**Background**

Small server rooms, studios and laboratories fill racks with equipment that has ordinary North American three-pin plugs. Loose power strips on the rack floor take up room and are hard to reach, and a worn surge protector gives no sign. We want a 16-outlet power strip with surge protection that fills one rack unit.

**Goals**

- Sixteen grounded 15 A outlets, at least five of them at the front. Plugs up to 35 mm wide along the row must fit side by side in all of them.
- 120 V, 15 A, with overload protection that can be reset at the front without tools.
- At least 1,500 J of total rated surge energy. When the protection wears out, the loads stay on.
- The front shows whether power is on, the protection works and the ground is sound.
- A cord at least 2.5 m long.
- Factory cost of 30 dollars or less, cord included.

**Constraints**

- 20,000 a year.
- Rack: EIA-310, 19 inch, 1U. Panel 482.6 mm wide and at most 43.7 mm high, screws on 465.1 x 31.75 mm, body under 450 mm wide. It hangs from the front posts alone.
- At most 115 mm deep over everything but cord and plugs, and 2.5 kg without the cord.
- Plugs: NEMA 5-15, with blades 1.4 to 1.65 mm thick and 12.7 mm apart, and a ground pin up to 21.4 mm long.
- Plugs pull out at 13 to 67 N and may be pushed with 67 N. Rocking them must not loosen the contacts for good.
- Contacts warm by at most 30 K at 15 A. Ground pin to case: at most 0.1 ohm.
- The cord holds a pull of 156 N.
- Dry rooms, 0 to 40 °C, no fan. To be certified to UL 1363 and UL 1449.
- The maker builds electrical accessories. It has injection moulding, die casting, presses, turning, coil winding, potting, circuit board assembly, plating and painting, and regular suppliers of extrusions, cord sets, switches and fasteners.

---

## What the rack and the plugs ask

Three things set the shape: sixteen outlets in a 450 mm opening, a 43.7 mm height, and a 67 N push on a plug. Electrically, every bus and contact must be able to carry the full 15 A, because one load may take it all.

## Sixteen outlets do not fit in one row

I use the usual duplex spacing of 38.9 mm, which clears a 35 mm plug. An upright duplex is too tall for 1U, so each lies on its side.

| Choice | Taken | Alternative | Why it loses |
|---|---|---|---|
| Rows | Front and rear | One row | 15 x 38.9 + 28.4 = 612 mm |
| Split | 6 front, 10 rear | 8 and 8 | Four front duplexes take 312 of the 417 mm between the end laps; the 141 mm surge board no longer fits beside them |
| Outlets | Own duplexes on bus wires | Bought duplexes with jumpers | 18 jumpers and 36 stripped ends per strip work against the cost aim; 160,000 duplexes a year can carry tooling |
| Case | Folded steel | Aluminium extrusion | Ears become extra parts and every window is machined; also a cost choice |
| Overload | Lit rocker that is also the breaker | Separate switch and breaker | A second cut-out and more terminals |

Duplexes stand 79 mm apart. The rear row sits 11 mm left of centre to make room for the cord, which enters behind the breaker. The lamps and surge board take the front left.

The case is 90 mm deep, and assembly decides this. To pass its top flange, the rear row comes down 17.3 mm inward of its final place. Its ground bus hook then passes the front one with 2.9 mm to spare, so 85 mm would not work.

## A grip that survives rocking

Each side of a duplex has one phosphor bronze strip with two pairs of leaves. The throats rest 0.2 mm apart. I estimate 18 N on a 1.4 mm blade and 21 N on a 1.65 mm one.

- Lowest hold: 2 blades x 2 faces x 18 N x 0.2 friction = 14 N.
- Highest, with about 7 N from the ground clip: (4 x 21 + 2 x 7) x 0.45 = 44 N.

Walls in the outlet face stop a rocked leaf after about 0.9 mm at the throat. I expect a permanent set from about 1.05 mm.

The ground clip's throat stands 2 mm higher than the blades' throats. With the longer pin, ground makes first. The base's floor is set by that pin: a 21.4 mm pin stops 0.3 mm above the clip's rivet.

The strip's bar is 4.6 x 1 mm. To the far outlet it has 0.12 µΩ·m x 54 mm / 4.6 mm² = 1.4 mΩ, which loses 0.3 W at 15 A.

## One feed, 48 contacts

Line, neutral and ground each have a 2 mm tinned copper wire per row, threaded through a solder tail on every duplex. At 15 A that is 15 / 3.14 = 4.8 A/mm². Leads join at hooks on the right, except the surge board's, which join at the front buses' left ends.

The cord's ground core has its own nut on a stud on bare metal. A second lug takes ground to the buses.

## The narrow web that takes the push

Each duplex sits behind the panel, with its two noses through windows and one screw between them. A pull presses it against the panel. A push loads the screw: the duplex rocks about its far edge, so the screw sees 67 x (22.65 + 37.4) / 37.4 = 108 N.

The web between the windows is 9.9 mm wide, and 6 mm at the screw hole. I take it as built in over 24 mm, where the windows' rounding has widened it by half. The moment is 108 x 24 / 8 = 324 N·mm. In 1.6 mm sheet that gives 127 MPa; in 1.2 mm it gives 225 MPa, above the roughly 200 MPa at which this steel yields. So the chassis is 1.6 mm.

The cover carries little and is 1.2 mm. A case of 2 mm throughout would add about 0.5 kg and use up the mass limit.

## Surge parts that may wear out

Ten 150 J varistors would just reach 1,500 J. I use twelve, in six packs of two: eight from line to neutral, four from line to ground. Each pack is taped round a thermal fuse, and a current fuse stands ahead of them all.

These fuses feed no outlet, so the loads stay on when one opens. A fuse in the main line would drop them. The red lamp hangs on the end of the fuse chain and goes dark when any fuse opens. Green shows a sound ground, amber shows power. A moulded shield keeps heat and soot off the wiring.

## Materials and processes

| Piece | Material | Process, and what it asks |
|---|---|---|
| Chassis, end plates | Steel DC01, 1.6 mm | Die-cut, folded, spot-welded, powder-coated; one bend radius, masked threads |
| Cover | Galvanised steel, 1.2 mm | Blanked, countersunk, coated; sinks masked |
| Outlet face and base, shield | Flame-retardant polycarbonate | Injection-moulded; even walls, draft, no undercuts |
| Contact strip, ground clip | Phosphor bronze, 1 and 0.8 mm | Progressive die; generous bends |
| Ground strap | Steel DC01, 2 mm, tinned | Progressive die; collar for the thread |
| Buses | Copper wire, 2 mm, tinned | Cut and hooked; one end straight for threading |
| Surge board | FR4, 1.6 mm | Wave-soldered; fuses and tape by hand |
| Board liner, labels | Polycarbonate and polyester film | Steel-rule die |

Bought: breaker, 3 m cord set, strain-relief bushing, terminals, lugs, lamps, varistors, fuses, tape, rivets, standoffs, stud, nuts, washers and screws.

## Order of assembly

1. Press in standoffs and stud, weld the ends, coat the case, lay the liner.
2. Rivet clips to straps, load the bases, weld the faces on ultrasonically.
3. Solder each row to its buses on a jig.
4. Fit the surge board with its lamps, then the front row, then the rear row.
5. Fit the shield, which would leave the rear row's tails only 0.1 mm to pass if it went in earlier. Solder the surge board's leads to the front buses.
6. Fit cord, ground lugs, breaker and terminals. Close the cover and test.

## Check against the brief

| Target | Verdict |
|---|---|
| 16 outlets, at least 5 in front, 35 mm plugs | Met: 6 and 10, at least 38.9 mm apart |
| Rack fit | Width met: body 445 mm, under 450. Height open: 43.2 mm bare, about 43.6 mm over powder and label, which leaves 0.1 mm below 43.7 for folding and sheet tolerances; these must be summed, or the case made lower |
| NEMA 5-15 plugs | Met: slots 2.2 mm wide, 12.7 mm apart; 0.3 mm left under a 21.4 mm pin |
| Hangs from the front posts; 0 to 40 °C, no fan | To be tested |
| Depth 115 mm | Met: 102 mm, rocker to bushing |
| Mass 2.5 kg | Met: about 2.0 kg |
| 120 V, 15 A, front reset | Met by the breaker's rating of 125 V, 15 A |
| Surge 1,500 J | Not shown: 12 x 150 = 1,800 J, all paths together, but no varistor type is chosen yet; it must be rated for at least 1,500 / 12 = 125 J |
| Loads stay on; three indications | To be tested; the board's circuit is not drawn, and must be first, with a fuse that opens before the breaker |
| Pull-out 13 to 67 N | To be tested; 14 to 44 N worked |
| 67 N push | To be tested; web at 127 MPa |
| Rocking | To be tested |
| Contact rise 30 K | To be tested; estimate 22 K |
| Ground 0.1 ohm | To be tested |
| Cord 2.5 m; 156 N pull | Length met at 3 m; pull to be tested |
| UL 1363, UL 1449 | To be tested |
| 30 dollars | Not costed; own outlets, bus wires and the folded case serve it, but parts, labour and tooling must be added up before release |

Weak spots, of which the first two stay open and I accept the others:

- Pull-out is barely above its minimum if the blades are slippery. If it falls short, the leaves must be made wider, and with them their pockets in the outlet face; the 67 N limit leaves room.
- The web reaches about 0.6 of its yield under a 67 N push, but 0.9 if the sheet yields at 140 MPa, as DC01 may. The order must state a higher minimum yield.
- The surge board hangs at the far end of the front buses, and their length adds to the voltage let through.
- Nothing inside is meant to be serviced, so a dark red lamp means a new strip.

design.py (build123d, millimetres) builds the pieces and their assembly, and ends with product, the parts list, where each made piece names the folder of its shop programs.

FILE: design.py
"""16-outlet 1U rack power strip with surge suppression, 120 V 15 A."""
from math import asin, atan2, copysign, cos, hypot, pi, radians, sin, tan

from build123d import *


# Case
WIDTH, DEPTH, HEIGHT = 445, 90, 42  # 96 deep over the outlet faces
SHEET, BEND_R = 1.6, 0.8
CORNER = SHEET + BEND_R
MID = HEIGHT / 2
FLANGE, END_LAP, END_PLAY = 14, 14, 0.4
RELIEF = CORNER + SHEET / 4  # depth of the notches between ears and bends
COAT = 0.15  # room for the powder on two faces
COVER_T, COVER_R, SINK_D, SINK_HOLE = 1.2, 1, 6.3, 4.6  # ISO 7046 M3 heads lie flush
TOP = HEIGHT + COVER_T
COVER_PITCH, COVER_INSET = 203, 8.5
COVER_SCREWS = [(i * COVER_PITCH, y) for i in (-1, 0, 1) for y in (COVER_INSET, DEPTH - COVER_INSET)]
M3, M3_COLLAR, COLLAR_SINK = 3, 1.3, 4.2  # the sink clears the head's cone and leaves 2.3 of thread
HEAD_D, HEAD_H, COVER_SCREW_L = 5.5, 1.65, 5
FILM, LABEL_R = 0.1, 1
RATING_LABEL, SERIAL_LABEL, LABEL_X, LABEL_Y = (42, 18), (31, 9), (9.5, 52.5), DEPTH - 2

# Ears: EIA-310, 19 inch, 1U
PANEL, EAR_H, EAR_R = 482.6, 42, 4
EAR_Z = TOP / 2  # the closed case stands in the middle of its U
RACK_PITCH, RACK_SLOT = (465.1, 31.75), (10.3, 7)

# Duplex outlet: NEMA 5-15R; z points out of the case from the panel's inner side
PAIR, PAD_D, PAD_FLATS, PAD_R, PAD_H, PAD_PLAY = 38.9, 33.4, 28.4, 3, SHEET + 3, 0.3
BLADE_X, BLADE_Y, PIN_OFF = 3.2, 6.35, 11.9
PIN_X = BLADE_X - PIN_OFF
SLOTS, SLOT_W, PIN_HOLE, LEAD_IN = {1: 8.6, -1: 7}, 2.2, 5.2, 0.8  # neutral toward +y, line toward -y
DISH_DEEP, DISH_OUT, DISH_ENDS = 0.4, 4.5, (5.5, 2.5)  # the shallow funnel round each slot
OUTLETS = (-PAIR / 2, PAIR / 2)
DUPLEX_PITCH = 79
REAR_MIDDLE = -11  # leaves room for the cord
FRONT_X = [(i - 0.5) * DUPLEX_PITCH for i in range(3)]
REAR_X = [REAR_MIDDLE + (i - 2) * DUPLEX_PITCH for i in range(5)]
BODY_L, BODY_W, BODY_R, WALL, DRAFT = 72, 32.6, 4, 1.8, 0.5
FLOOR_Z = -21.1  # leaves room for a ground pin of 21.4 over the rivets
LIP, LIP_H, FIT = 1.4, 1.5, 0.15
DIRECTOR, MELT, PIP = 0.4, 0.1, 0.25  # heights of the weld's ridge, the layer that it melts into, and the pips that take up the stack
FACE_T, RIB, POCKET_PLAY, STOP_Z = 2.4, 1.4, 0.2, -5
BARRIER, FENCE, BARRIER_H, TUBE_D = 1.3, 1.5, 3, 8
SCREW_D, SCREW_PITCH, SCREW_L, SCREW_HOLE = 3.5, 0.794, 25.4, 3.9  # 6-32 UNC x 1 inch

# Contacts, strap and buses
STRIP_T, SPRING_R, FLARE, FLARE_L = 1, 2, 30, 2  # phosphor bronze, bent round SPRING_R thicknesses
LEAF_ROOTS, LEAF_W, LEAF_H, BLADE_GAP = (0, 4.6), 7, 16, 0.2  # 18 N on the thinnest blade (1.4), 21 N and half their yield on the thickest
CLIP_T, CLIP_ROOTS, CLIP_W, CLIP_H, PIN_GAP = 0.8, (2.2, 2.2), 6, 16, 3.6  # 7 N on the pin; its throat stands above the leaves': ground makes first
LEAF_STOP, CLIP_STOP = 3.45, 4.9  # walls behind the tips stop each throat at 0.9; a leaf would set at 1.05 or more, a clip at 1.25
CLIP_X = [x + PIN_X for x in OUTLETS]
BAR_W, BAR_Y, BAR_STUB = sum(LEAF_ROOTS), (LEAF_ROOTS[1] - LEAF_ROOTS[0]) / 2, 3
BAR_START, BAR_END = OUTLETS[0] - LEAF_W / 2, OUTLETS[1] + LEAF_W / 2 + BAR_STUB
STRAP_T, STRAP_R, STRAP_COLLAR = 2, 1, 1.4  # sheet and collar give 3.4 of thread
STRAP_W, NECK_W, STRAP_NECK = 8.5, 3.2, (-24.9, -4.3)
STRAP_START, STRAP_END = CLIP_X[0] - 3.2, CLIP_X[1] + 3.5
RIVET_D, RIVET_HOLE, RIVET_HEAD, RIVET_GRIP = 2, 2.1, 3.5, STRAP_T + CLIP_T
BUS_D, BUS_HOLE, BUS_Z, BUS_Y = 2, 2.2, -26.3, BLADE_Y + BAR_Y
BUS_STUB, HOOK_R, HOOK_L = 5, 3, 4  # each bus ends close to its last tails, with a hook for the leads at the right
TAIL_TIP, TAIL_R = 3.2, 3  # this bend lies along the bronze's grain
TAIL_L = FLOOR_Z - BUS_Z + TAIL_TIP
STRIP_TAIL = BAR_END + TAIL_R + STRIP_T / 2
TAIL_X = {"L": BLADE_X - STRIP_TAIL, "G": STRAP_END + STRAP_R + STRAP_T / 2, "N": BLADE_X + STRIP_TAIL}

# Breaker, lamps and cord entry
BREAKER_X, BREAKER_CUT = 200.5, (12.7, 28.4)
BEZEL, ROCKER, ROCKER_PIVOT, ROCKER_THROW, POCKET = (15, 33, 2), (9.6, 20.4), 0.5, 20, 4
BREAKER_DEEP, SPADE, SPADE_PITCH, SLEEVE_L = 21, (6.3, 0.8, 9), 8.5, 20
LED_X, LED_HOLE, LED_BACK, LED_BEND, LED_PITCH = (-138, -118.5, -99), 6, 5.6, 3.9, 2.54
LED_HOUSING = (6.8, 8.4)
CORD_X, CORD_D, CORD_HOLE, CORD_FLATS, BUSHING_IN, BUSHING_OUT = 198, 9.3, 15.9, 14, 8, 6
PLUG_L, PLUG_BODY, PLUG_BLADE_Y = 41, 35, -5.5
PLUG_AT, PLUG_HEADING, PLUG_DIP = (-293, 18, 35), -42, 4

# Surge board and ground stud
BOARD, BOARD_T, BOARD_R, BOARD_HOLE = (141, 38), 1.6, 2, 3.2
BOARD_AT, STANDOFF_H, STANDOFF_D = (-219, 4), 8, 4.2
BOARD_TOP = STANDOFF_H + BOARD_T
SHIELD_AT, SHIELD, SHIELD_WALL = (57, 24), (96, 27, 27), 1.5
SHIELD_SCREWS = [(-52.5, 8), (52.5, -8)]
DISC, THERMAL_FUSE, PACK_PITCH, TAPE = (21.5, 5), (7, 3), 15, (19, 0.2)  # a pack: one thermal fuse, taped between two varistors
PACK_T = 2 * DISC[1] + THERMAL_FUSE[1] + 0.2
PACK_X = [SHIELD_AT[0] + (2.5 - i) * PACK_PITCH for i in range(6)]
BOARD_HOLES = [(SHIELD_AT[0] + x, SHIELD_AT[1] + y) for x, y in SHIELD_SCREWS] + [(4.5, 16), (137, 34)]
STANDOFFS = [(BOARD_AT[0] + x, BOARD_AT[1] + y) for x, y in BOARD_HOLES]
LEAD_PADS = {"L": (138, 24), "N": (114.5, 29.5), "G": (110, 35)}
LINER_T, LINER_OVER, LINER_HOLE = 0.5, 0.5, 4.8
STUD_AT, STUD_D, WASHER_T, LUG_T, NUT_H, LUG_L = (208, 56), 4, 0.8, 0.8, 3.2, 16
LUG_ANGLES = (130, 190)
LUG_Z = [SHEET + WASHER_T + i * (WASHER_T + LUG_T + NUT_H) for i in range(2)]

ON = (Align.CENTER, Align.CENTER, Align.MIN)
UNDER = (Align.CENTER, Align.CENTER, Align.MAX)
LEFT = (Align.MAX, Align.CENTER)
UP = (0, 0, 1)


def bent(points, thickness, radius):
    """Section of sheet along its middle line."""
    with BuildSketch() as section:
        with BuildLine():
            FilletPolyline(*points, radius=radius + thickness / 2)
        trace(line_width=thickness)
    return section.sketch


def pad_outline(play=0):
    with BuildSketch() as pad:
        Circle(PAD_D / 2 + play)
        Rectangle(PAD_FLATS + 2 * play, 2 * PAD_D, mode=Mode.INTERSECT)
        fillet(pad.vertices(), PAD_R + play)
    return pad.sketch


def flatted(diameter, flats):
    with BuildSketch() as outline:
        Circle(diameter / 2)
        Rectangle(flats, 2 * diameter, mode=Mode.INTERSECT)
    return outline.sketch


def duplex_cutouts(centres):
    with BuildSketch() as cutouts:
        with Locations([(x, MID) for x in centres]):
            Circle(SCREW_HOLE / 2)
            with GridLocations(PAIR, 0, 2, 1):
                add(pad_outline(PAD_PLAY))
    return cutouts.sketch


def make_chassis():
    half = SHEET / 2
    with BuildPart() as chassis:
        with BuildSketch(Plane.YZ):  # floor, front, rear and top flanges
            add(bent([(FLANGE, HEIGHT - half), (half, HEIGHT - half), (half, half), (DEPTH - half, half),
                      (DEPTH - half, HEIGHT - half), (DEPTH - FLANGE, HEIGHT - half)], SHEET, BEND_R))
        extrude(amount=WIDTH / 2, both=True)
        with BuildSketch(Plane.XZ):  # ears
            with Locations((0, EAR_Z)):
                RectangleRounded(PANEL, EAR_H, EAR_R)
                Rectangle(WIDTH + 2 * SHEET, EAR_H, mode=Mode.SUBTRACT)
                with GridLocations(*RACK_PITCH, 2, 2):
                    SlotOverall(*RACK_SLOT, mode=Mode.SUBTRACT)
            with Locations((0, MID)):
                Rectangle(WIDTH + 2 * SHEET, HEIGHT - 2 * RELIEF)
        extrude(amount=-SHEET)
        with BuildSketch(Plane.XZ):
            add(duplex_cutouts(FRONT_X))
            with Locations([(x, MID) for x in LED_X]):
                Circle(LED_HOLE / 2)
            with Locations((BREAKER_X, MID)):
                Rectangle(*BREAKER_CUT)
        extrude(amount=-SHEET, mode=Mode.SUBTRACT)
        with BuildSketch(Plane.XZ.offset(-DEPTH)):
            add(duplex_cutouts(REAR_X))
            with Locations((CORD_X, MID)):
                add(flatted(CORD_HOLE, CORD_FLATS))
        extrude(amount=SHEET, mode=Mode.SUBTRACT)
        with Locations([(x, y, HEIGHT) for x, y in COVER_SCREWS]):  # tapped collars
            Cylinder((M3 + SHEET) / 2, SHEET + M3_COLLAR, align=UNDER)
            CounterSinkHole(M3 / 2, COLLAR_SINK / 2, SHEET + M3_COLLAR, counter_sink_angle=90)
        with Locations(STANDOFFS):
            Hole(STANDOFF_D / 2, SHEET)
        with Locations(STUD_AT):
            Hole(STUD_D / 2, SHEET)
    return chassis.part


def end_line():
    """Middle line of an end plate, seen from above: its laps lie inside the front and rear walls."""
    y = (DEPTH - 3 * SHEET) / 2
    return [(END_LAP, -y), (SHEET / 2, -y), (SHEET / 2, y), (END_LAP, y)]


def end_tongues():
    """They stand on the floor, and fill the gap between the top flanges."""
    with BuildSketch() as tongues:
        with Locations((0, SHEET)):
            RectangleRounded(DEPTH - 2 * (FLANGE + END_PLAY), HEIGHT - SHEET - END_PLAY, BEND_R / 2, align=(Align.CENTER, Align.MIN))
    return tongues.sketch


def make_end_plate():
    with BuildPart() as plate:
        with BuildSketch(Plane.XY.offset(MID)):
            add(bent(end_line(), SHEET, BEND_R))
        extrude(amount=MID - CORNER, both=True)
        with BuildSketch(Plane.YZ):
            add(end_tongues())
        extrude(amount=SHEET)
    return plate.part


def make_cover():
    with BuildPart() as cover:
        with BuildSketch():
            with Locations((0, DEPTH / 2)):
                RectangleRounded(WIDTH, DEPTH, COVER_R)
        extrude(amount=COVER_T)
        with Locations([(x, y, COVER_T) for x, y in COVER_SCREWS]):
            CounterSinkHole(SINK_HOLE / 2, SINK_D / 2, counter_sink_angle=90)
    return cover.part


def make_label(size):
    with BuildPart() as label:
        with BuildSketch():
            RectangleRounded(*size, LABEL_R, align=(Align.MIN, Align.MAX))
        extrude(amount=FILM)
    return label.part


def channel_outline(play):
    """Room for the ground strap: narrow between the leaves, wide at clips and screw."""
    end, ease = STRAP_END + STRAP_R + STRAP_T, STRAP_T / 2
    with BuildSketch() as channel:
        for x0, x1, width in ((STRAP_START, end, NECK_W), (STRAP_START, STRAP_NECK[0] + ease, STRAP_W), (STRAP_NECK[1] - ease, end, STRAP_W)):
            with Locations(((x0 + x1) / 2, 0)):
                Rectangle(x1 - x0, width)
        offset(amount=play)
    return channel.sketch


def blade_slot(side):
    """Funnel, lead-in and slot, down from the pad's face."""
    x, y = SLOTS[side] / 2, SLOT_W / 2
    with BuildPart() as slot:
        with BuildSketch():
            inner = 1.5 * LEAD_IN
            Polygon((-x - inner, -y - inner), (x + inner, -y - inner), (x + DISH_ENDS[1], DISH_OUT), (-x - DISH_ENDS[0], DISH_OUT), align=None)
        with BuildSketch(Plane.XY.offset(-DISH_DEEP)) as mouth:
            Rectangle(2 * (x + LEAD_IN), 2 * (y + LEAD_IN))
        loft(ruled=True)
        extrude(mouth.sketch, -LEAD_IN, taper=45)
        Box(2 * x, 2 * y, FACE_T, align=UNDER)
    return slot.part if side > 0 else slot.part.mirror(Plane.XZ)


def pocket_outline(side):
    """Three walls round a pair of leaves: two guide the blade's edges, one stops the inner leaf."""
    length, reach = SLOTS[side] + 2 * POCKET_PLAY, LEAF_STOP + LEAF_ROOTS[1]
    with BuildSketch() as pocket:
        with Locations(Pos(BLADE_X, side * (BLADE_Y + LEAF_ROOTS[1])) * Rot(0, 0, side * 90)):
            Rectangle(reach + RIB, length + 2 * RIB, align=LEFT)
            Rectangle(reach, length, align=LEFT, mode=Mode.SUBTRACT)
    return pocket.sketch


def make_outlet_face():
    strips, strap, roof = FLOOR_Z + STRIP_T, FLOOR_Z + STRAP_T, PAD_H - FACE_T
    with BuildPart() as face:
        with BuildSketch():
            RectangleRounded(BODY_L + 2 * LIP, BODY_W + 2 * LIP, BODY_R + LIP)
        extrude(amount=-WALL - LIP_H, taper=DRAFT)
        with BuildSketch(Plane.XY.offset(-WALL)):  # the lip locates the base for welding
            RectangleRounded(BODY_L + 2 * FIT, BODY_W + 2 * FIT, BODY_R + FIT)
        extrude(amount=-LIP_H, mode=Mode.SUBTRACT)
        with BuildSketch():
            with GridLocations(PAIR, 0, 2, 1):
                add(pad_outline())
        extrude(amount=PAD_H, taper=1)
        fillet(face.edges().group_by(Axis.Z)[-1], 0.6)
        with BuildSketch(Plane.XY.offset(-WALL)):  # cored from behind
            with GridLocations(PAIR, 0, 2, 1):
                add(pad_outline(-WALL))
        extrude(amount=roof + WALL, taper=1, mode=Mode.SUBTRACT)
        fillet(face.edges(Select.LAST).group_by(Axis.Z)[-1], 0.5)
        with BuildSketch(Plane.XY.offset(roof)):  # the pockets' walls reach down to the strips and hold them
            with GridLocations(PAIR, 0, 2, 1):
                add([pocket_outline(side) for side in SLOTS])
        extrude(amount=strips - roof, taper=DRAFT)
        with BuildSketch(Plane.XY.offset(roof)):  # stops behind the outer leaves and the ground clips
            with GridLocations(PAIR, 2 * (BLADE_Y + LEAF_STOP) + RIB, 2, 2):
                Rectangle(23, RIB)
            with Locations((BLADE_X - SLOTS[1] / 2 - RIB / 3, 0)), GridLocations(PAIR, 2 * CLIP_STOP + RIB, 2, 2):
                Rectangle(11.5, RIB, align=LEFT)
        extrude(amount=STOP_Z - roof, taper=DRAFT)
        with BuildSketch(Plane.XY.offset(FLOOR_Z)):
            add(channel_outline(BARRIER + 2 * FIT))
        extrude(amount=BARRIER_H + FIT, mode=Mode.SUBTRACT)
        with BuildSketch(Plane.XY.offset(-WALL)):  # the screw draws the strap against this tube
            Circle(TUBE_D / 2)
        extrude(amount=strap + WALL, taper=DRAFT)
        with BuildSketch(Plane.XY.offset(strap)):
            Circle(SCREW_HOLE / 2 + 0.1)
        extrude(amount=-strap, taper=DRAFT, mode=Mode.SUBTRACT)
        for side in SLOTS:
            with Locations((BLADE_X, side * BLADE_Y, PAD_H)), GridLocations(PAIR, 0, 2, 1):
                add(blade_slot(side), mode=Mode.SUBTRACT)
        with BuildSketch(Plane.XY.offset(PAD_H)):
            with Locations([(x, 0) for x in CLIP_X]):
                Circle(PIN_HOLE / 2)
                Rectangle(PIN_HOLE / 2, PIN_HOLE, align=LEFT)
        extrude(amount=-FACE_T, mode=Mode.SUBTRACT)
    return face.part


def make_outlet_base():
    with BuildPart() as base:
        with BuildSketch(Plane.XY.offset(-WALL)):
            RectangleRounded(BODY_L, BODY_W, BODY_R)
        extrude(amount=FLOOR_Z, taper=1)
        fillet(base.edges().group_by(Axis.Z)[0], 2)
        with BuildSketch(Plane.XY.offset(-WALL)):
            RectangleRounded(BODY_L - 2 * WALL, BODY_W - 2 * WALL, BODY_R - WALL)
        extrude(amount=FLOOR_Z + WALL, taper=1, mode=Mode.SUBTRACT)
        fillet(base.edges(Select.LAST).group_by(Axis.Z)[0], 0.5)
        with BuildSketch(Plane.XY.offset(FLOOR_Z)):  # a barrier round the strap; each strip lies between it and a fence
            add(channel_outline(FIT + BARRIER))
            with Locations((STRAP_END, 0)):
                Rectangle(STRAP_END - STRAP_NECK[1], 2 * (BUS_Y - BAR_W / 2 - FIT), align=LEFT)
            add(channel_outline(FIT), mode=Mode.SUBTRACT)
            with Locations((BLADE_X, 0)), GridLocations(0, 2 * (BUS_Y + BAR_W / 2 + FIT) + FENCE, 1, 2):
                SlotOverall(PAIR - LEAF_W - 2 * FIT, FENCE)
        extrude(amount=BARRIER_H)
        with BuildSketch(Plane.XY.offset(FLOOR_Z)):  # ways out for tails, collar and rivet heads
            with Locations([(BLADE_X + side * (STRIP_TAIL - TAIL_R / 2 + FIT), side * BUS_Y) for side in SLOTS]):
                Rectangle(TAIL_R + STRIP_T, BAR_W + 2 * FIT)
            with Locations((TAIL_X["G"] - 2 * FIT, 0)):
                Rectangle(STRAP_T + 6 * FIT, STRAP_W + 2 * FIT)
            Circle((SCREW_D + STRAP_T) / 2 + 2 * FIT)
            with Locations([(x, 0) for x in CLIP_X]):
                Circle(RIVET_HEAD / 2 + 2 * FIT)
        extrude(amount=-WALL, mode=Mode.SUBTRACT)
    return base.part


def make_base_blank():
    """The base as moulded. The weld melts the energy director on its rim, and the pips under strips and strap give as the face comes down."""
    rim = Plane.XY.offset(-WALL - MELT)
    with BuildPart() as blank:
        with BuildSketch(rim):
            RectangleRounded(BODY_L - WALL / 2, BODY_W - WALL / 2, BODY_R - WALL / 4)
        extrude(amount=DIRECTOR, taper=45)
        with BuildSketch(rim):
            RectangleRounded(BODY_L - 1.5 * WALL, BODY_W - 1.5 * WALL, BODY_R - 0.75 * WALL)
        extrude(amount=DIRECTOR, taper=-45, mode=Mode.SUBTRACT)
        add(make_outlet_base().split(rim, Keep.BOTTOM))
        under_strips = [(BLADE_X + i * (PAIR - SLOTS[1] - RIB) / 2, side * BUS_Y) for i in (-1, 1) for side in SLOTS]
        with Locations((0, 0, FLOOR_Z)), Locations(*under_strips, (-TUBE_D / 2, 0), (TUBE_D / 2, 0)):
            Cone(2 * PIP, PIP, PIP, align=ON)
    return blank.part


def leaf_line(thickness, root, height, gap):
    """Middle line of a leaf that rises from its root, leans in to the throat, then flares."""
    radius, flare = (SPRING_R + 0.5) * thickness, radians(FLARE)
    throat = (gap + thickness) / 2 + radius  # centre of the throat's bend
    run, rise = throat - root, height - thickness / 2 - radius
    lean = asin(2 * radius / hypot(run, rise)) - atan2(run, rise)
    setback = radius * tan((lean + flare) / 2)
    y, z = throat - radius * cos(flare), height + radius * sin(flare)
    return [(root + radius * tan(pi / 4 + lean / 2), thickness / 2), *[(y + s * sin(flare), z + s * cos(flare)) for s in (-setback, FLARE_L)]]


def jaws(thickness, roots, height, gap):
    """Section of two leaves and the web between their roots."""
    left, right = (leaf_line(thickness, root, height, gap) for root in roots)
    return bent([(-y, z) for y, z in reversed(left)] + right, thickness, SPRING_R * thickness)


def tail_line(end, thickness, radius):
    """Middle line of a solder tail that bends down from the end of a bar."""
    x = end + radius + thickness / 2
    return [(end - 1, thickness / 2), (x, thickness / 2), (x, -TAIL_L)]


def solder_tail(end, y, width, thickness, radius):
    with BuildPart() as tail:
        with BuildSketch(Plane.XZ.offset(-y)):
            add(bent(tail_line(end, thickness, radius), thickness, radius))
        extrude(amount=width / 2, both=True)
        with Locations(Plane.YZ.offset(end)), Locations((y, TAIL_TIP - TAIL_L)):
            Hole(BUS_HOLE / 2)
    return tail.part


def strip_bar():
    with BuildSketch() as bar:
        with Locations((BAR_END, BAR_Y)):
            Rectangle(BAR_END - BAR_START, BAR_W, align=LEFT)
    return bar.sketch


def make_contact_strip():
    with BuildPart() as strip:
        extrude(strip_bar(), STRIP_T, dir=UP)
        with BuildSketch(*[Plane.YZ.offset(x) for x in OUTLETS]):
            add(jaws(STRIP_T, LEAF_ROOTS, LEAF_H, BLADE_GAP))
        extrude(amount=LEAF_W / 2, both=True)
        add(solder_tail(BAR_END, BAR_Y, BAR_W, STRIP_T, TAIL_R))
    return strip.part


def make_ground_clip():
    with BuildPart() as clip:
        with BuildSketch(Plane.YZ):
            add(jaws(CLIP_T, CLIP_ROOTS, CLIP_H, PIN_GAP))
        extrude(amount=CLIP_W / 2, both=True)
        Hole(RIVET_HOLE / 2, CLIP_T)
    return clip.part


def strap_bar():
    with BuildSketch() as bar:
        with Locations((STRAP_END, 0)):
            Rectangle(STRAP_END - STRAP_START, STRAP_W, align=LEFT)
        with Locations((STRAP_NECK[1], 0)), GridLocations(0, NECK_W + STRAP_W, 1, 2):
            Rectangle(STRAP_NECK[1] - STRAP_NECK[0], STRAP_W, align=LEFT, mode=Mode.SUBTRACT)
        fillet([v for v in bar.vertices() if STRAP_START + 1 < v.X < 0], STRAP_T / 2)
    return bar.sketch


def make_ground_strap():
    with BuildPart() as strap:
        extrude(strap_bar(), STRAP_T, dir=UP)
        add(solder_tail(STRAP_END, 0, STRAP_W, STRAP_T, STRAP_R))
        Cylinder((SCREW_D + STRAP_T) / 2, STRAP_COLLAR, align=UNDER)
        Hole(SCREW_D / 2)
        with Locations([(x, 0) for x in CLIP_X]):
            Hole(RIVET_HOLE / 2)
    return strap.part


def bus_length(centres):
    return centres[-1] - centres[0] + 2 * BUS_STUB


def make_bus(centres):
    with BuildPart() as bus:
        with BuildLine():
            run = Line((0, 0), (bus_length(centres), 0))
            hook = JernArc(run @ 1, run % 1, HOOK_R, 180)
            PolarLine(hook @ 1, HOOK_L, 180)
        with BuildSketch(Plane.YZ):
            Circle(BUS_D / 2)
        sweep()
    return bus.part

def make_surge_board():
    with BuildPart() as board:
        with BuildSketch():
            RectangleRounded(*BOARD, BOARD_R, align=(Align.MIN, Align.MIN))
        extrude(amount=BOARD_T)
        with Locations(BOARD_HOLES):
            Hole(BOARD_HOLE / 2)
        with Locations([(x - BOARD_AT[0], LED_BACK + LED_BEND - BOARD_AT[1]) for x in LED_X]), GridLocations(LED_PITCH, 0, 2, 1):
            Hole(0.45)
        with Locations(*LEAD_PADS.values()):
            Hole(0.8)
    return board.part


def make_varistor_shield():
    length, width, height = SHIELD
    with BuildPart() as shield:
        with BuildSketch():
            RectangleRounded(length, width, 2.5)
        extrude(amount=height, taper=1)
        fillet(shield.edges().group_by(Axis.Z)[-1], 1.8)
        with BuildSketch():
            with Locations([(x - copysign(4, x), y) for x, y in SHIELD_SCREWS]):  # ears
                SlotCenterToCenter(8, 8)
        extrude(amount=SHIELD_WALL)
        with BuildSketch():
            RectangleRounded(length - 2 * SHIELD_WALL, width - 2 * SHIELD_WALL, 1)
        extrude(amount=height - SHIELD_WALL, taper=1, mode=Mode.SUBTRACT)
        fillet(shield.edges(Select.LAST).group_by(Axis.Z)[-1], 0.4)
        with Locations(SHIELD_SCREWS):
            Hole(1.7)
    return shield.part


def make_board_liner():
    with BuildPart() as liner:
        with BuildSketch():
            with Locations((BOARD[0] / 2, BOARD[1] / 2)):
                RectangleRounded(BOARD[0] + 2 * LINER_OVER, BOARD[1] + 2 * LINER_OVER, BOARD_R)
        extrude(amount=LINER_T)
        with Locations(BOARD_HOLES):
            Hole(LINER_HOLE / 2)
    return liner.part


# Bought parts

def cross_recess(size):
    with BuildPart() as recess:
        Cone(size / 6, size / 2, size * 0.55, align=UNDER)
        with PolarLocations(size * 0.78, 4, 45):
            Box(size * 0.84, size * 0.84, 2 * size, rotation=(0, 0, 45), mode=Mode.SUBTRACT)
    return recess.part


def make_pan_screw(d, length, head_d, head_h):
    with BuildPart() as screw:
        Cylinder(head_d / 2, head_h, align=ON)
        fillet(screw.edges().sort_by(Axis.Z)[-1], head_h * 0.6)
        Cylinder(d / 2, length, align=UNDER)
        with Locations((0, 0, head_h)):
            add(cross_recess(d * 1.1), mode=Mode.SUBTRACT)
    return screw.part


def make_cover_screw():
    with BuildPart() as screw:
        Cylinder(HEAD_D / 2, HEAD_H, align=UNDER)
        Cone(M3 / 2, M3 / 2 + HEAD_H, HEAD_H, align=UNDER, mode=Mode.INTERSECT)
        Cylinder(M3 / 2, COVER_SCREW_L, align=UNDER)
        add(cross_recess(M3), mode=Mode.SUBTRACT)
    return screw.part


def make_rivet():
    with BuildPart() as rivet:
        Cylinder(RIVET_HEAD / 2, 0.6 * RIVET_D, align=ON)
        fillet(rivet.edges().sort_by(Axis.Z)[-1], 0.55 * RIVET_D)
        Cylinder(RIVET_D / 2, RIVET_GRIP / 2, align=UNDER)
        mirror(about=Plane.XY.offset(-RIVET_GRIP / 2))
    return rivet.part


def make_ring(outside, bore, height):
    with BuildPart() as ring:
        Cylinder(outside / 2, height, align=ON)
        Hole(bore / 2)
    return ring.part


def make_tape():
    with BuildPart() as tape:
        with BuildSketch():
            RectangleRounded(PACK_T + 2 * TAPE[1], DISC[0] + 2 * TAPE[1], TAPE[1])
            Rectangle(PACK_T, DISC[0], mode=Mode.SUBTRACT)
        extrude(amount=TAPE[0])
    return tape.part


def make_stud():
    with BuildPart() as stud:
        Cylinder(STUD_D / 2, 12, align=ON)
        chamfer(stud.edges().sort_by(Axis.Z)[-1], 0.45)
    return stud.part


def make_nut():
    with BuildPart() as nut:
        with BuildSketch():
            RegularPolygon(3.5, 6, major_radius=False)
            Circle(STUD_D / 2, mode=Mode.SUBTRACT)
        extrude(amount=NUT_H)
    return nut.part


def make_toothed_washer():
    with BuildPart() as washer:
        add(make_ring(8, 4.3, WASHER_T))
        with PolarLocations(4, 8):
            Box(2, 1.2, WASHER_T, align=ON, mode=Mode.SUBTRACT)
    return washer.part


def make_ring_lug():
    with BuildPart() as lug:
        with BuildSketch():
            Circle(4)
            Rectangle(LUG_L - 4, 4, align=(Align.MIN, Align.CENTER))
            Circle(2.15, mode=Mode.SUBTRACT)
        extrude(amount=LUG_T)
        with BuildSketch(Plane.YZ.offset(LUG_L)):
            with Locations((0, 2.2)):
                Circle(2.3)
                Circle(1.2, mode=Mode.SUBTRACT)
        extrude(amount=-8)
    return lug.part


def make_led():
    with BuildPart() as led:
        Cylinder(2.5, 8.6, align=ON)
        fillet(led.edges().sort_by(Axis.Z)[-1], 2.45)
        Cylinder(2.9, 1, align=ON)
        with BuildSketch(*[Plane.YZ.offset(s * LED_PITCH / 2) for s in (-1, 1)]):  # leads, bent down to the board
            add(bent([(0, 0), (0, -LED_BEND), (STANDOFF_H - MID - 1, -LED_BEND)], 0.5, 0.5))
        extrude(amount=0.25, both=True)
    return led.part


def make_led_housing():
    width, depth = LED_HOUSING
    with BuildPart() as housing:
        with Locations((0, BOARD_TOP - MID)):
            Box(width, MID - BOARD_TOP + width / 2, depth, align=(Align.CENTER, Align.MIN, Align.MAX))
        add(make_led(), mode=Mode.SUBTRACT)
    return housing.part


def make_breaker():
    across, along = (size - 0.4 for size in BREAKER_CUT)
    edge = along / 2
    with BuildPart() as breaker:
        with BuildSketch():
            RectangleRounded(*BEZEL[:2], 0.8)
        extrude(amount=BEZEL[2])
        chamfer(breaker.edges().group_by(Axis.Z)[-1], 0.6)
        Box(across, along, SHEET, align=UNDER)
        Box(across, along - 4, BREAKER_DEEP, align=UNDER)
        with BuildSketch(Plane.YZ):  # snap wings
            Polygon((edge - 3, -16), (edge - 2, -16), (edge + 0.9, -3), (edge + 0.9, -SHEET - COAT),
                    (edge - 0.2, -SHEET - COAT), (edge - 0.2, -3), align=None)
            mirror(about=Plane.YZ)
        extrude(amount=3, both=True)
        with Locations((0, 0, -BREAKER_DEEP)), GridLocations(0, SPADE_PITCH, 1, 3):  # 6.3 quick-connect tabs
            Box(*SPADE, align=UNDER)
        with Locations((0, 0, ROCKER_PIVOT - POCKET)):
            Box(ROCKER[0] + 0.4, ROCKER[1] + 0.8, 2 * POCKET, align=ON, mode=Mode.SUBTRACT)
        with Locations((0, 0, ROCKER_PIVOT)):
            Cylinder(1.05, ROCKER[0] + 2, rotation=(0, 90, 0), mode=Mode.SUBTRACT)
    return breaker.part


def make_rocker():
    tilt, reach = radians(ROCKER_THROW / 2), ROCKER[1] / 2
    keel = -POCKET / cos(tilt)
    with BuildPart() as rocker:
        with BuildSketch(Plane.YZ):  # its keel meets the housing at both ends of the throw
            Polygon((0, keel), (reach + 1, keel + (reach + 1) * tan(tilt)), (reach + 1, 3.8), (-reach - 1, 3.8),
                    (-reach - 1, keel + (reach + 1) * tan(tilt)), align=None)
            Circle(reach + 0.2, mode=Mode.INTERSECT)
        extrude(amount=ROCKER[0] / 2, both=True)
        fillet(rocker.edges().group_by(Axis.Z)[-1], 0.5)
        Cylinder(1, ROCKER[0] + 1.8, rotation=(0, 90, 0))
        with BuildSketch(Plane.XY.offset(3.8)):  # the bar that marks the on side
            with Locations((0, reach - 3)):
                SlotOverall(4.6, 1.2)
        extrude(amount=0.5)
    return rocker.part


def make_push_on_terminal():
    with BuildPart() as terminal:
        with BuildSketch():
            RectangleRounded(9, 4.6, 1.2)
        extrude(amount=-SLEEVE_L / 2 - 1)
        Cylinder(2.2, SLEEVE_L, align=UNDER)
        Box(SPADE[0], SPADE[1] - 0.06, SPADE[2], align=UNDER, mode=Mode.SUBTRACT)
    return terminal.part


def make_bushing():
    with BuildPart() as bushing:
        Cylinder(CORD_HOLE / 2 + 1.4, BUSHING_OUT, align=ON)
        fillet(bushing.edges().sort_by(Axis.Z)[-1], 1.5)
        with BuildSketch():
            add(flatted(CORD_HOLE - 0.3, CORD_FLATS - 0.3))
        extrude(amount=-BUSHING_IN)
        with BuildSketch(Plane.XY.offset(-SHEET - COAT)):  # a barb along each round side
            add(flatted(CORD_HOLE + 1.4, CORD_FLATS - 0.3))
        extrude(amount=-4, taper=15)
        Hole(CORD_D / 2 - 0.2)
    return bushing.part


def make_plug():
    """NEMA 5-15P: z runs from the face to the cord, and the ground pin lies toward +y."""
    with BuildPart() as plug:
        for z, size in ((0, 1), (15, 1.02), (31, 0.74), (PLUG_BODY, 0.76)):
            with BuildSketch(Plane.XY.offset(z)) as section:
                Polygon(*[(x * size, y * size) for x, y in ((10.5, -11), (10.5, 1), (3.5, 11), (-3.5, 11), (-10.5, 1), (-10.5, -11))], align=None)
                fillet(section.vertices(), 1.2)
        loft(ruled=True)
        with Locations((0, -1, PLUG_BODY)):
            Cone(6.8, 5.8, PLUG_L - PLUG_BODY, align=ON)
        with BuildSketch(Plane.XZ):  # cord clip
            add(bent([(-6, 34), (-9.6, 30.5), (-10.6, 24.5)], 1.4, 1))
        extrude(amount=2, both=True)
    return plug.part


def make_plug_blade():
    with BuildPart() as blade:
        with BuildSketch(Plane.YZ):
            Rectangle(6.35, 16.5, align=(Align.CENTER, Align.MAX))
            fillet(vertices().group_by(Axis.Y)[0], 1.5)
            with Locations((0, -11.8)):
                Circle(1.6, mode=Mode.SUBTRACT)
        extrude(amount=0.75, both=True)
    return blade.part


def make_plug_pin():
    with BuildPart() as pin:
        Cylinder(2.4, 20.5, align=UNDER)
        fillet(pin.edges().sort_by(Axis.Z)[0], 2.3)
    return pin.part


def cable(d, colour, *points):
    """A cord or lead that runs smoothly through its points."""
    ends = [points[0], *points, points[-1]]
    return {"d": d, "finish": f"{colour} plastic",
            "through": [["case", list(p), list((Vector(b) - Vector(a)).normalized())] for a, p, b in zip(ends, points, ends[2:])]}


def copies(name, *numbers):
    return [f"{name}-{n}" for n in numbers]


def duplex_steps(n):
    """Rivet the clips to the strap, lay it and the strips in the base, and weld the face on."""
    pair, way = (2 * n - 1, 2 * n), {"from": out(n), "travel": 35}
    return [{"group": f"strap {n}", "steps": [{"put": [f"Ground strap-{n}"]}, {"put": copies("Ground clip", *pair), **way},
                                              {"put": copies("Rivet", *pair), **way}]},
            {"put": [f"Outlet base-{n}"]}, {"put": [f"@strap {n}"], **way},
            {"put": copies("Contact strip", *pair), **way}, {"put": [f"Outlet face-{n}"], **way}]


def out(n):
    return [0, -1 if n <= len(FRONT_X) else 1, 0]


def row_steps(name, numbers, bus):
    """Weld each duplex, thread and solder the buses on a jig that sets the pitch, lower the row and push it into its windows."""
    way = out(numbers[0])
    return [{"group": name, "steps": [
                *[{"group": f"duplex {n}", "steps": duplex_steps(n)} for n in numbers],
                *[{"put": [f"@duplex {n}"], "from": [0, 0, 1], "travel": 40} for n in numbers],
                {"put": copies(bus, 1, 2, 3), "from": [1, 0, 0], "travel": 400}]},
            {"put": [f"@{name}"], "path": [[0, -way[1] * (FLANGE + PAD_H - SHEET + 0.3), 0], [0, 0, 50]]},
            {"put": copies("Outlet screw", *numbers), "from": way, "travel": 25}]


if __name__ == "__main__":
    FRONT, REAR = Rot(90, 0, 0), Rot(0, 0, 180) * Rot(90, 0, 0)
    duplexes = [Pos(x, SHEET, MID) * FRONT for x in FRONT_X] + [Pos(x, DEPTH - SHEET, MID) * REAR for x in REAR_X]
    front_y, rear_y = SHEET - BUS_Z, DEPTH - SHEET + BUS_Z
    bus_z = {"L": MID - BUS_Y, "G": MID, "N": MID + BUS_Y}
    at_front = {net: Pos(FRONT_X[0] + TAIL_X[net] - BUS_STUB, front_y, z) for net, z in bus_z.items()}
    at_rear = {net: Pos(REAR_X[0] - TAIL_X[net] - BUS_STUB, rear_y, z) * Rot(180, 0, 0) for net, z in bus_z.items()}
    at_breaker = Pos(BREAKER_X, 0, MID) * FRONT
    at_plug = Pos(PLUG_AT) * Rot(0, 0, PLUG_HEADING) * Rot(-90 - PLUG_DIP, 0, 0) * Rot(0, 0, 90)
    at_lugs = [Pos(*STUD_AT, z) * Rot(0, 0, angle) for z, angle in zip(LUG_Z, LUG_ANGLES)]
    at_leds = [Pos(x, LED_BACK, MID) * FRONT for x in LED_X]
    shield_screws = [SHIELD_WALL, SHIELD_WALL, 0, 0]

    face, base, strip, strap = make_outlet_face(), make_outlet_base(), make_contact_strip(), make_ground_strap()
    front_bus, rear_bus, led, housing = make_bus(FRONT_X), make_bus(REAR_X), make_led(), make_led_housing()
    outlet_screw, board_screw, cover_screw = make_pan_screw(SCREW_D, SCREW_L, 6.9, 2.4), make_pan_screw(M3, 8, 5.6, 2.4), make_cover_screw()
    end_plate, standoff, tape = make_end_plate(), make_ring(STANDOFF_D, M3, STANDOFF_H), make_tape()
    washer, lug, nut = make_toothed_washer(), make_ring_lug(), make_nut()
    clip, rivet, terminal, blade = make_ground_clip(), make_rivet(), make_push_on_terminal(), make_plug_blade()

    assembly = Compound(children=[
        Pos() * make_chassis(),  # Chassis-1
        *[Pos(0, DEPTH / 2) * Rot(0, 0, a) * Pos(-WIDTH / 2, 0) * end_plate for a in (0, 180)],  # End plate
        Pos(0, 0, HEIGHT) * make_cover(),  # Cover-1
        *[Pos(x, y, TOP) * cover_screw for x, y in COVER_SCREWS],  # Cover screw
        Pos(LABEL_X[0], LABEL_Y, TOP) * make_label(RATING_LABEL),  # Rating label-1
        Pos(LABEL_X[1], LABEL_Y, TOP) * make_label(SERIAL_LABEL),  # Serial label-1
        *[at * face for at in duplexes],  # Outlet face
        *[at * base for at in duplexes],  # Outlet base
        *[at * Pos(BLADE_X, 0, FLOOR_Z) * Rot(0, 0, a) * Pos(0, BLADE_Y) * strip for at in duplexes for a in (0, 180)],  # Contact strip
        *[at * Pos(0, 0, FLOOR_Z) * strap for at in duplexes],  # Ground strap
        *[at * Pos(x, 0, FLOOR_Z + STRAP_T) * clip for at in duplexes for x in CLIP_X],  # Ground clip
        *[at * Pos(x, 0, FLOOR_Z + RIVET_GRIP) * rivet for at in duplexes for x in CLIP_X],  # Rivet
        *[at * Pos(0, 0, SHEET) * Rot(0, 0, 45) * outlet_screw for at in duplexes],  # Outlet screw
        *[at * front_bus for at in at_front.values()],  # Front bus
        *[at * rear_bus for at in at_rear.values()],  # Rear bus
        at_breaker * make_breaker(),  # Breaker-1
        at_breaker * Pos(0, 0, ROCKER_PIVOT) * Rot(ROCKER_THROW / 2, 0, 0) * make_rocker(),  # Breaker rocker-1
        *[at_breaker * Pos(0, i * SPADE_PITCH, -BREAKER_DEEP) * terminal for i in (-1, 0, 1)],  # Push-on terminal
        *[Pos(x, y) * standoff for x, y in STANDOFFS],  # Standoff
        Pos(*BOARD_AT, SHEET) * make_board_liner(),  # Board liner-1
        Pos(*BOARD_AT, STANDOFF_H) * make_surge_board(),  # Surge board-1
        *[Pos(*BOARD_AT, BOARD_TOP) * Pos(x, SHIELD_AT[1]) * tape for x in PACK_X],  # Varistor tape
        Pos(*BOARD_AT, BOARD_TOP) * Pos(SHIELD_AT) * make_varistor_shield(),  # Varistor shield-1
        *[Pos(x, y, BOARD_TOP + z) * board_screw for (x, y), z in zip(STANDOFFS, shield_screws)],  # Board screw
        at_leds[0] * led,  # Surge LED-1
        at_leds[1] * led,  # Ground LED-1
        at_leds[2] * led,  # Power LED-1
        at_leds[0] * housing,  # Left housing-1
        at_leds[1] * housing,  # Middle housing-1
        at_leds[2] * housing,  # Right housing-1
        Pos(STUD_AT) * make_stud(),  # Ground stud-1
        *[at * Pos(0, 0, -WASHER_T) * washer for at in at_lugs],  # Toothed washer
        *[at * lug for at in at_lugs],  # Ground lug
        *[at * Pos(0, 0, LUG_T) * nut for at in at_lugs],  # Ground nut
        Pos(CORD_X, DEPTH, MID) * REAR * make_bushing(),  # Strain relief bushing-1
        at_plug * make_plug(),  # Plug-1
        *[at_plug * Pos(s * BLADE_Y, PLUG_BLADE_Y) * blade for s in (-1, 1)],  # Plug blade
        at_plug * Pos(0, PLUG_BLADE_Y + PIN_OFF) * make_plug_pin(),  # Plug pin-1
    ])

    # Wiring: the cord's black core to the breaker, white to neutral, green to the stud
    # Leads are crimped into lugs and terminals; they are looped through the buses' hooks, which are pinched shut, and soldered
    front_hook, rear_hook = ({net: at * Pos(bus_length(row), HOOK_R) for net, at in places.items()}
                             for places, row in ((at_front, FRONT_X), (at_rear, REAR_X)))

    def near(at, *offsets):
        return [tuple((at * Pos(offset)).position) for offset in offsets]

    feed, link, stub = [(14, 5), (HOOK_R, 0)], [(0, HOOK_R), (-30, 10)], [(0, 0), (-5, 5, 3)]
    jacket = (CORD_X, DEPTH - BUSHING_IN - 4, MID)
    spade = {net: (BREAKER_X, BREAKER_DEEP + SLEEVE_L, MID + i * SPADE_PITCH) for net, i in (("in", -1), ("load", 0), ("lamp", 1))}
    barrel = [near(at, (LUG_L, 0, 2.2), (LUG_L + 4, 0, 2.2)) for at in at_lugs]
    plug_tail = near(at_plug, (0, -1, PLUG_L + 25), (0, -1, PLUG_L))
    pad = {net: (BOARD_AT[0] + x, BOARD_AT[1] + y, BOARD_TOP) for net, (x, y) in LEAD_PADS.items()}
    colours = {"L": "black", "G": "green", "N": "white"}
    slack = [(CORD_X - 3, 125, 17), (165, 152, 5.5), (60, 160, 4.7), (-70, 165, 4.7), (-115, 138, 4.7), (-70, 110, 4.7), (10, 110, 4.7),
             (100, 110, 5), (142, 132, 11), (108, 158, 14.5), (0, 163, 14.2), (-72, 165, 14.2), (-115, 138, 14.2), (-70, 110, 14.2),
             (20, 110, 14.2), (120, 110, 15), (168, 140, 17.5), (145, 180, 8), (60, 186, 5), (-100, 184, 4.7), (-175, 147, 4.7)]
    hank = [(-225, 105, 4.7), (-258, 29, 4.7), (-275, -8, 4.7), (-297, -28, 4.7), (-316, -16, 4.7), (-296, 28, 4.7), (-277, 90, 4.7),
            (-260, 208, 10), (-229, 245, 14), (-197, 216, 14), (-205, 150, 16), (-240, 85, 16), (-266, 34, 18), (-282, 0, 15),
            (-300, -21, 14), (-316, -13, 14), (-293, 17, 14.5), (-277, 62, 16), (-262, 135, 21), (-249, 209, 27), (-226, 238, 28),
            (-197, 215, 28), (-176, 165, 28), (-200, 122, 27)]
    cables = [
        cable(CORD_D, "black", jacket, (CORD_X, DEPTH + 10, MID), *slack, *hank, *plug_tail),  # 3 m
        cable(3, "black", jacket, (BREAKER_X, 68, 19), (BREAKER_X, 50, spade["in"][2]), spade["in"]),
        cable(3, "white", jacket, (194, 68, 25), (180, 56, bus_z["N"]), *near(rear_hook["N"], *feed)),
        cable(3, "green", jacket, (193, 72, 18), (187, 77, 10), *barrel[0][::-1]),
        cable(3, "green", *barrel[1], (183, 51, 15), (172, 54, bus_z["G"]), *near(rear_hook["G"], *feed)),
        cable(3, "black", spade["load"], (BREAKER_X - 1, 47, MID), (188, 45, 18), (170, 37, bus_z["L"]), *near(front_hook["L"], *feed)),
        cable(3, "white", spade["lamp"], (BREAKER_X - 1, 47, spade["lamp"][2]), (188, 45, 29), *near(front_hook["N"], *feed)),
        *[cable(3, colours[net], *near(front_hook[net], *link), *near(rear_hook[net], *link)[::-1]) for net in bus_z],
        *[cable(2.4, colours[net], *near(at_front[net], *stub), (pad[net][0] + 2, pad[net][1], z + 4), pad[net]) for net, z in bus_z.items()],
    ]

    BREAKER = "lit rocker switch and circuit breaker 125 V 15 A"
    CORD_SET = "cord set 3 m SJT 3 x 14 AWG with moulded NEMA 5-15P plug 125 V 15 A"
    RED, GREEN, AMBER = (f"{colour} LED 5 mm 2 V 20 mA, right-angle indicator" for colour in ("red", "green", "amber"))
    LEDS, HOUSINGS = ["Surge LED-1", "Ground LED-1", "Power LED-1"], ["Left housing-1", "Middle housing-1", "Right housing-1"]
    TAPES = copies("Varistor tape", *range(1, 7))
    front_row, rear_row = range(1, 4), range(4, 9)

    def thread(male, d, pitch, top, bottom, at=(0, 0)):
        return {"male": male, "d": d, "pitch": pitch, "from": [*at, top], "to": [*at, bottom]}

    product = {
        "name": "16-outlet 1U rack power strip",
        "yearly": 20000,
        "pieces": {
            "Chassis": {"folder": "chassis", "material": "steel DC01", "finish": "black paint",
                        "threads": [thread(False, M3, 0.5, HEIGHT, HEIGHT - SHEET - M3_COLLAR, at) for at in COVER_SCREWS]},
            "End plate": {"folder": "end_plate", "material": "steel DC01", "finish": "black paint"},
            "Cover": {"folder": "cover", "material": "galvanised steel DX51D", "finish": "black paint"},
            "Rating label": {"folder": "rating_label", "material": "PET", "finish": "#a9adb8 plastic"},
            "Serial label": {"folder": "serial_label", "material": "PET", "finish": "#d8dade plastic"},
            "Outlet face": {"folder": "outlet_face", "material": "PC V0", "finish": "#2a2a2d plastic"},
            "Outlet base": {"folder": "outlet_base", "material": "PC V0", "finish": "#2a2a2d plastic", "set": True},
            "Contact strip": {"folder": "contact_strip", "material": "phosphor bronze", "finish": "bronze"},
            "Ground strap": {"folder": "ground_strap", "material": "steel DC01", "finish": "tin",
                             "threads": [thread(False, SCREW_D, SCREW_PITCH, STRAP_T, -STRAP_COLLAR)]},
            "Ground clip": {"folder": "ground_clip", "material": "phosphor bronze", "finish": "bronze"},
            "Front bus": {"folder": "front_bus", "material": "copper", "finish": "tin"},
            "Rear bus": {"folder": "rear_bus", "material": "copper", "finish": "tin"},
            "Surge board": {"folder": "surge_board", "material": "FR4", "finish": "green plastic"},
            "Varistor shield": {"folder": "varistor_shield", "material": "PC V0", "finish": "grey plastic"},
            "Board liner": {"folder": "board_liner", "material": "PC V0", "finish": "white plastic"},
            "Cover screw": {"bought": "countersunk cross-recess screw M3x5, ISO 7046, black zinc", "material": "steel", "finish": "blackened steel",
                            "threads": [thread(True, M3, 0.5, -HEAD_H, -COVER_SCREW_L)]},
            "Outlet screw": {"bought": "pan head cross-recess screw 6-32 x 1, with locking patch", "material": "steel", "finish": "blackened steel",
                             "threads": [thread(True, SCREW_D, SCREW_PITCH, 0, -SCREW_L)]},
            "Rivet": {"bought": "RIVET 2x2.8"},
            "Varistor tape": {"bought": "adhesive glass-cloth electrical tape 19 x 0.2", "material": "fabric", "finish": "white plastic", "grams": 0.3},
            "Board screw": {"bought": "ISO7045 M3x8"},
            "Standoff": {"bought": "STANDOFF M3x8"},
            "Ground stud": {"bought": "STUD M4x12"},
            "Ground nut": {"bought": "ISO4032 M4"},
            "Toothed washer": {"bought": "toothed lock washer M4, DIN 6797 A", "material": "steel", "finish": "zinc steel"},
            "Ground lug": {"bought": "crimp ring terminal M4, 14 AWG", "material": "copper", "finish": "tin"},
            "Breaker": {"bought": BREAKER, "material": "PA6 V0", "finish": "black plastic", "grams": 12},
            "Breaker rocker": {"bought": BREAKER, "material": "PC V0", "finish": "#8c1a22 plastic", "grams": 1},
            "Push-on terminal": {"bought": "sleeved push-on terminal 6.3 x 0.8, 14 AWG", "material": "brass", "finish": "blue plastic", "grams": 1.2},

            "Surge LED": {"bought": RED, "finish": "#a01420 plastic", "grams": 0.3},
            "Ground LED": {"bought": GREEN, "finish": "#1d7a55 plastic", "grams": 0.3},
            "Power LED": {"bought": AMBER, "finish": "#a08a1c plastic", "grams": 0.3},
            **{name[:-2]: {"bought": lamp, "material": "PA6 V0", "finish": "black plastic"} for name, lamp in zip(HOUSINGS, (RED, GREEN, AMBER))},
            "Strain relief bushing": {"bought": "snap-in strain relief bushing, clamps a 9.3 mm cord", "material": "PA6", "finish": "black plastic"},
            "Plug": {"bought": CORD_SET, "material": "PVC", "finish": "black plastic"},
            "Plug blade": {"bought": CORD_SET, "material": "brass", "finish": "nickel"},
            "Plug pin": {"bought": CORD_SET, "material": "brass", "finish": "nickel"},
        },
        "bodies": {"case": ["Chassis-1"], "rocker": ["Breaker rocker-1"]},
        "joins": [
            *[[name, "Chassis-1", "weld"] for name in copies("End plate", 1, 2)],  # two spot welds on each lap
            *[[f"Outlet face-{n}", f"Outlet base-{n}", "weld"] for n in (*front_row, *rear_row)],  # ultrasonic
            *[[tail, f"{bus}-{i}", "solder"] for bus, row in (("Front bus", front_row), ("Rear bus", rear_row)) for n in row
              for i, tail in enumerate((f"Contact strip-{2 * n}", f"Ground strap-{n}", f"Contact strip-{2 * n - 1}"), 1)],
            *[[name, "Chassis-1", "press"] for name in ("Ground stud-1", *copies("Standoff", 1, 2, 3, 4))],
            *[[name, "Surge board-1", "solder"] for name in LEDS],
            *[[name, "Surge board-1", "glue"] for name in TAPES],
            *[[name, "Breaker-1", "press"] for name in copies("Push-on terminal", 1, 2, 3)],
            ["Breaker-1", "Chassis-1", "snap"], ["Strain relief bushing-1", "Chassis-1", "snap"],
            ["Board liner-1", "Chassis-1", "glue"], ["Rating label-1", "Cover-1", "glue"], ["Serial label-1", "Cover-1", "glue"],
        ],
        "joints": [{"name": "switch", "type": "hinge", "on": "case", "moves": "rocker", "at": [BREAKER_X, -ROCKER_PIVOT, MID],
                    "axis": [-1, 0, 0], "range": [0, ROCKER_THROW], "holds_by": ["Breaker rocker-1", "Breaker-1"]}],
        "stops": [{"joint": "switch", "at": at, "between": ["Breaker rocker-1", "Breaker-1"]} for at in (0, ROCKER_THROW)],
        "cables": cables,
        "order": [
            {"put": ["Chassis-1"]},
            {"put": ["Ground stud-1", *copies("Standoff", 1, 2, 3, 4)], "from": [0, 0, -1], "travel": 15},
            *[{"put": [f"End plate-{n}"], "from": [side, 0, 0], "travel": 20} for n, side in ((1, -1), (2, 1))],  # then the case is coated
            {"put": ["Board liner-1"], "path": [[0, 0, 8], [0, 15, 0], [0, 0, 40]]},
            {"group": "board", "steps": [{"put": ["Surge board-1"]}, *[{"put": list(lamp), "from": UP, "travel": 10} for lamp in zip(LEDS, HOUSINGS)],
                                         {"put": TAPES, "from": UP, "travel": 30}]},
            {"put": ["@board"], "path": [[0, 9, 0], [0, 0, 2], [0, 10, 0], [0, 0, 45]]},
            {"put": copies("Board screw", 3, 4), "from": UP, "travel": 45},
            *row_steps("front row", front_row, "Front bus"),
            *row_steps("rear row", rear_row, "Rear bus"),
            {"put": ["Varistor shield-1"], "from": UP, "travel": 45},  # after the rear row, which needs its room to come in
            {"put": copies("Board screw", 1, 2), "from": UP, "travel": 45},
            {"put": ["Strain relief bushing-1"], "from": [0, 1, 0], "travel": 15},
            {"put": ["Plug-1", "Plug pin-1", *copies("Plug blade", 1, 2)], "from": UP, "travel": 20},  # the cord goes in with its bushing closed round it
            *[{"put": [f"{name}-{n}"], "from": UP, "travel": 45} for n in (1, 2) for name in ("Toothed washer", "Ground lug", "Ground nut")],
            {"put": ["Breaker-1", "Breaker rocker-1"], "from": [0, -1, 0], "travel": 35},
            {"put": copies("Push-on terminal", 1, 2, 3), "path": [[0, 10, 0], [0, 0, 40]]},
            {"put": ["Cover-1"], "from": UP, "travel": 10},
            {"put": copies("Cover screw", *range(1, 7)), "from": UP, "travel": 10},
            {"put": ["Rating label-1", "Serial label-1"], "from": UP, "travel": 5},
        ],
        "show": [{"move": {"switch": ROCKER_THROW}, "seconds": 1}, {"light": True, "seconds": 3},
                 {"move": {"switch": 0}, "seconds": 0.6}, {"light": False, "seconds": 1}],
        "spec": {
            "size": [PANEL, 96, 43], "grams": 2000,  # both without the cord; rocker and bushing stand out beyond the 96
            "volts": 120, "watts": 1800,  # passed on to the loads; the strip itself loses about 5 W
            "mates": [["Chassis-1", "rack 19 1U"], ["Outlet face-1", "NEMA 5-15R"], ["Plug-1", "NEMA 5-15P"]],
            "swap": {"pull": [0, -1, 0], "grip": "Chassis-1", "tools": True},
            "amps": {name: 15 for name in ("Front bus-1", "Front bus-3", "Rear bus-1", "Rear bus-3", "Contact strip-2")},
            "live": {name: 120 for name in ("Front bus-1", "Rear bus-1", "Surge board-1", *copies("Contact strip", *range(2, 17, 2)))},
            "loads": [{"on": "Strain relief bushing-1", "newtons": 156, "way": [0, 1, 0]},
                      {"on": "Outlet face-2", "newtons": 67, "way": [0, 1, 0]}],
        },
    }
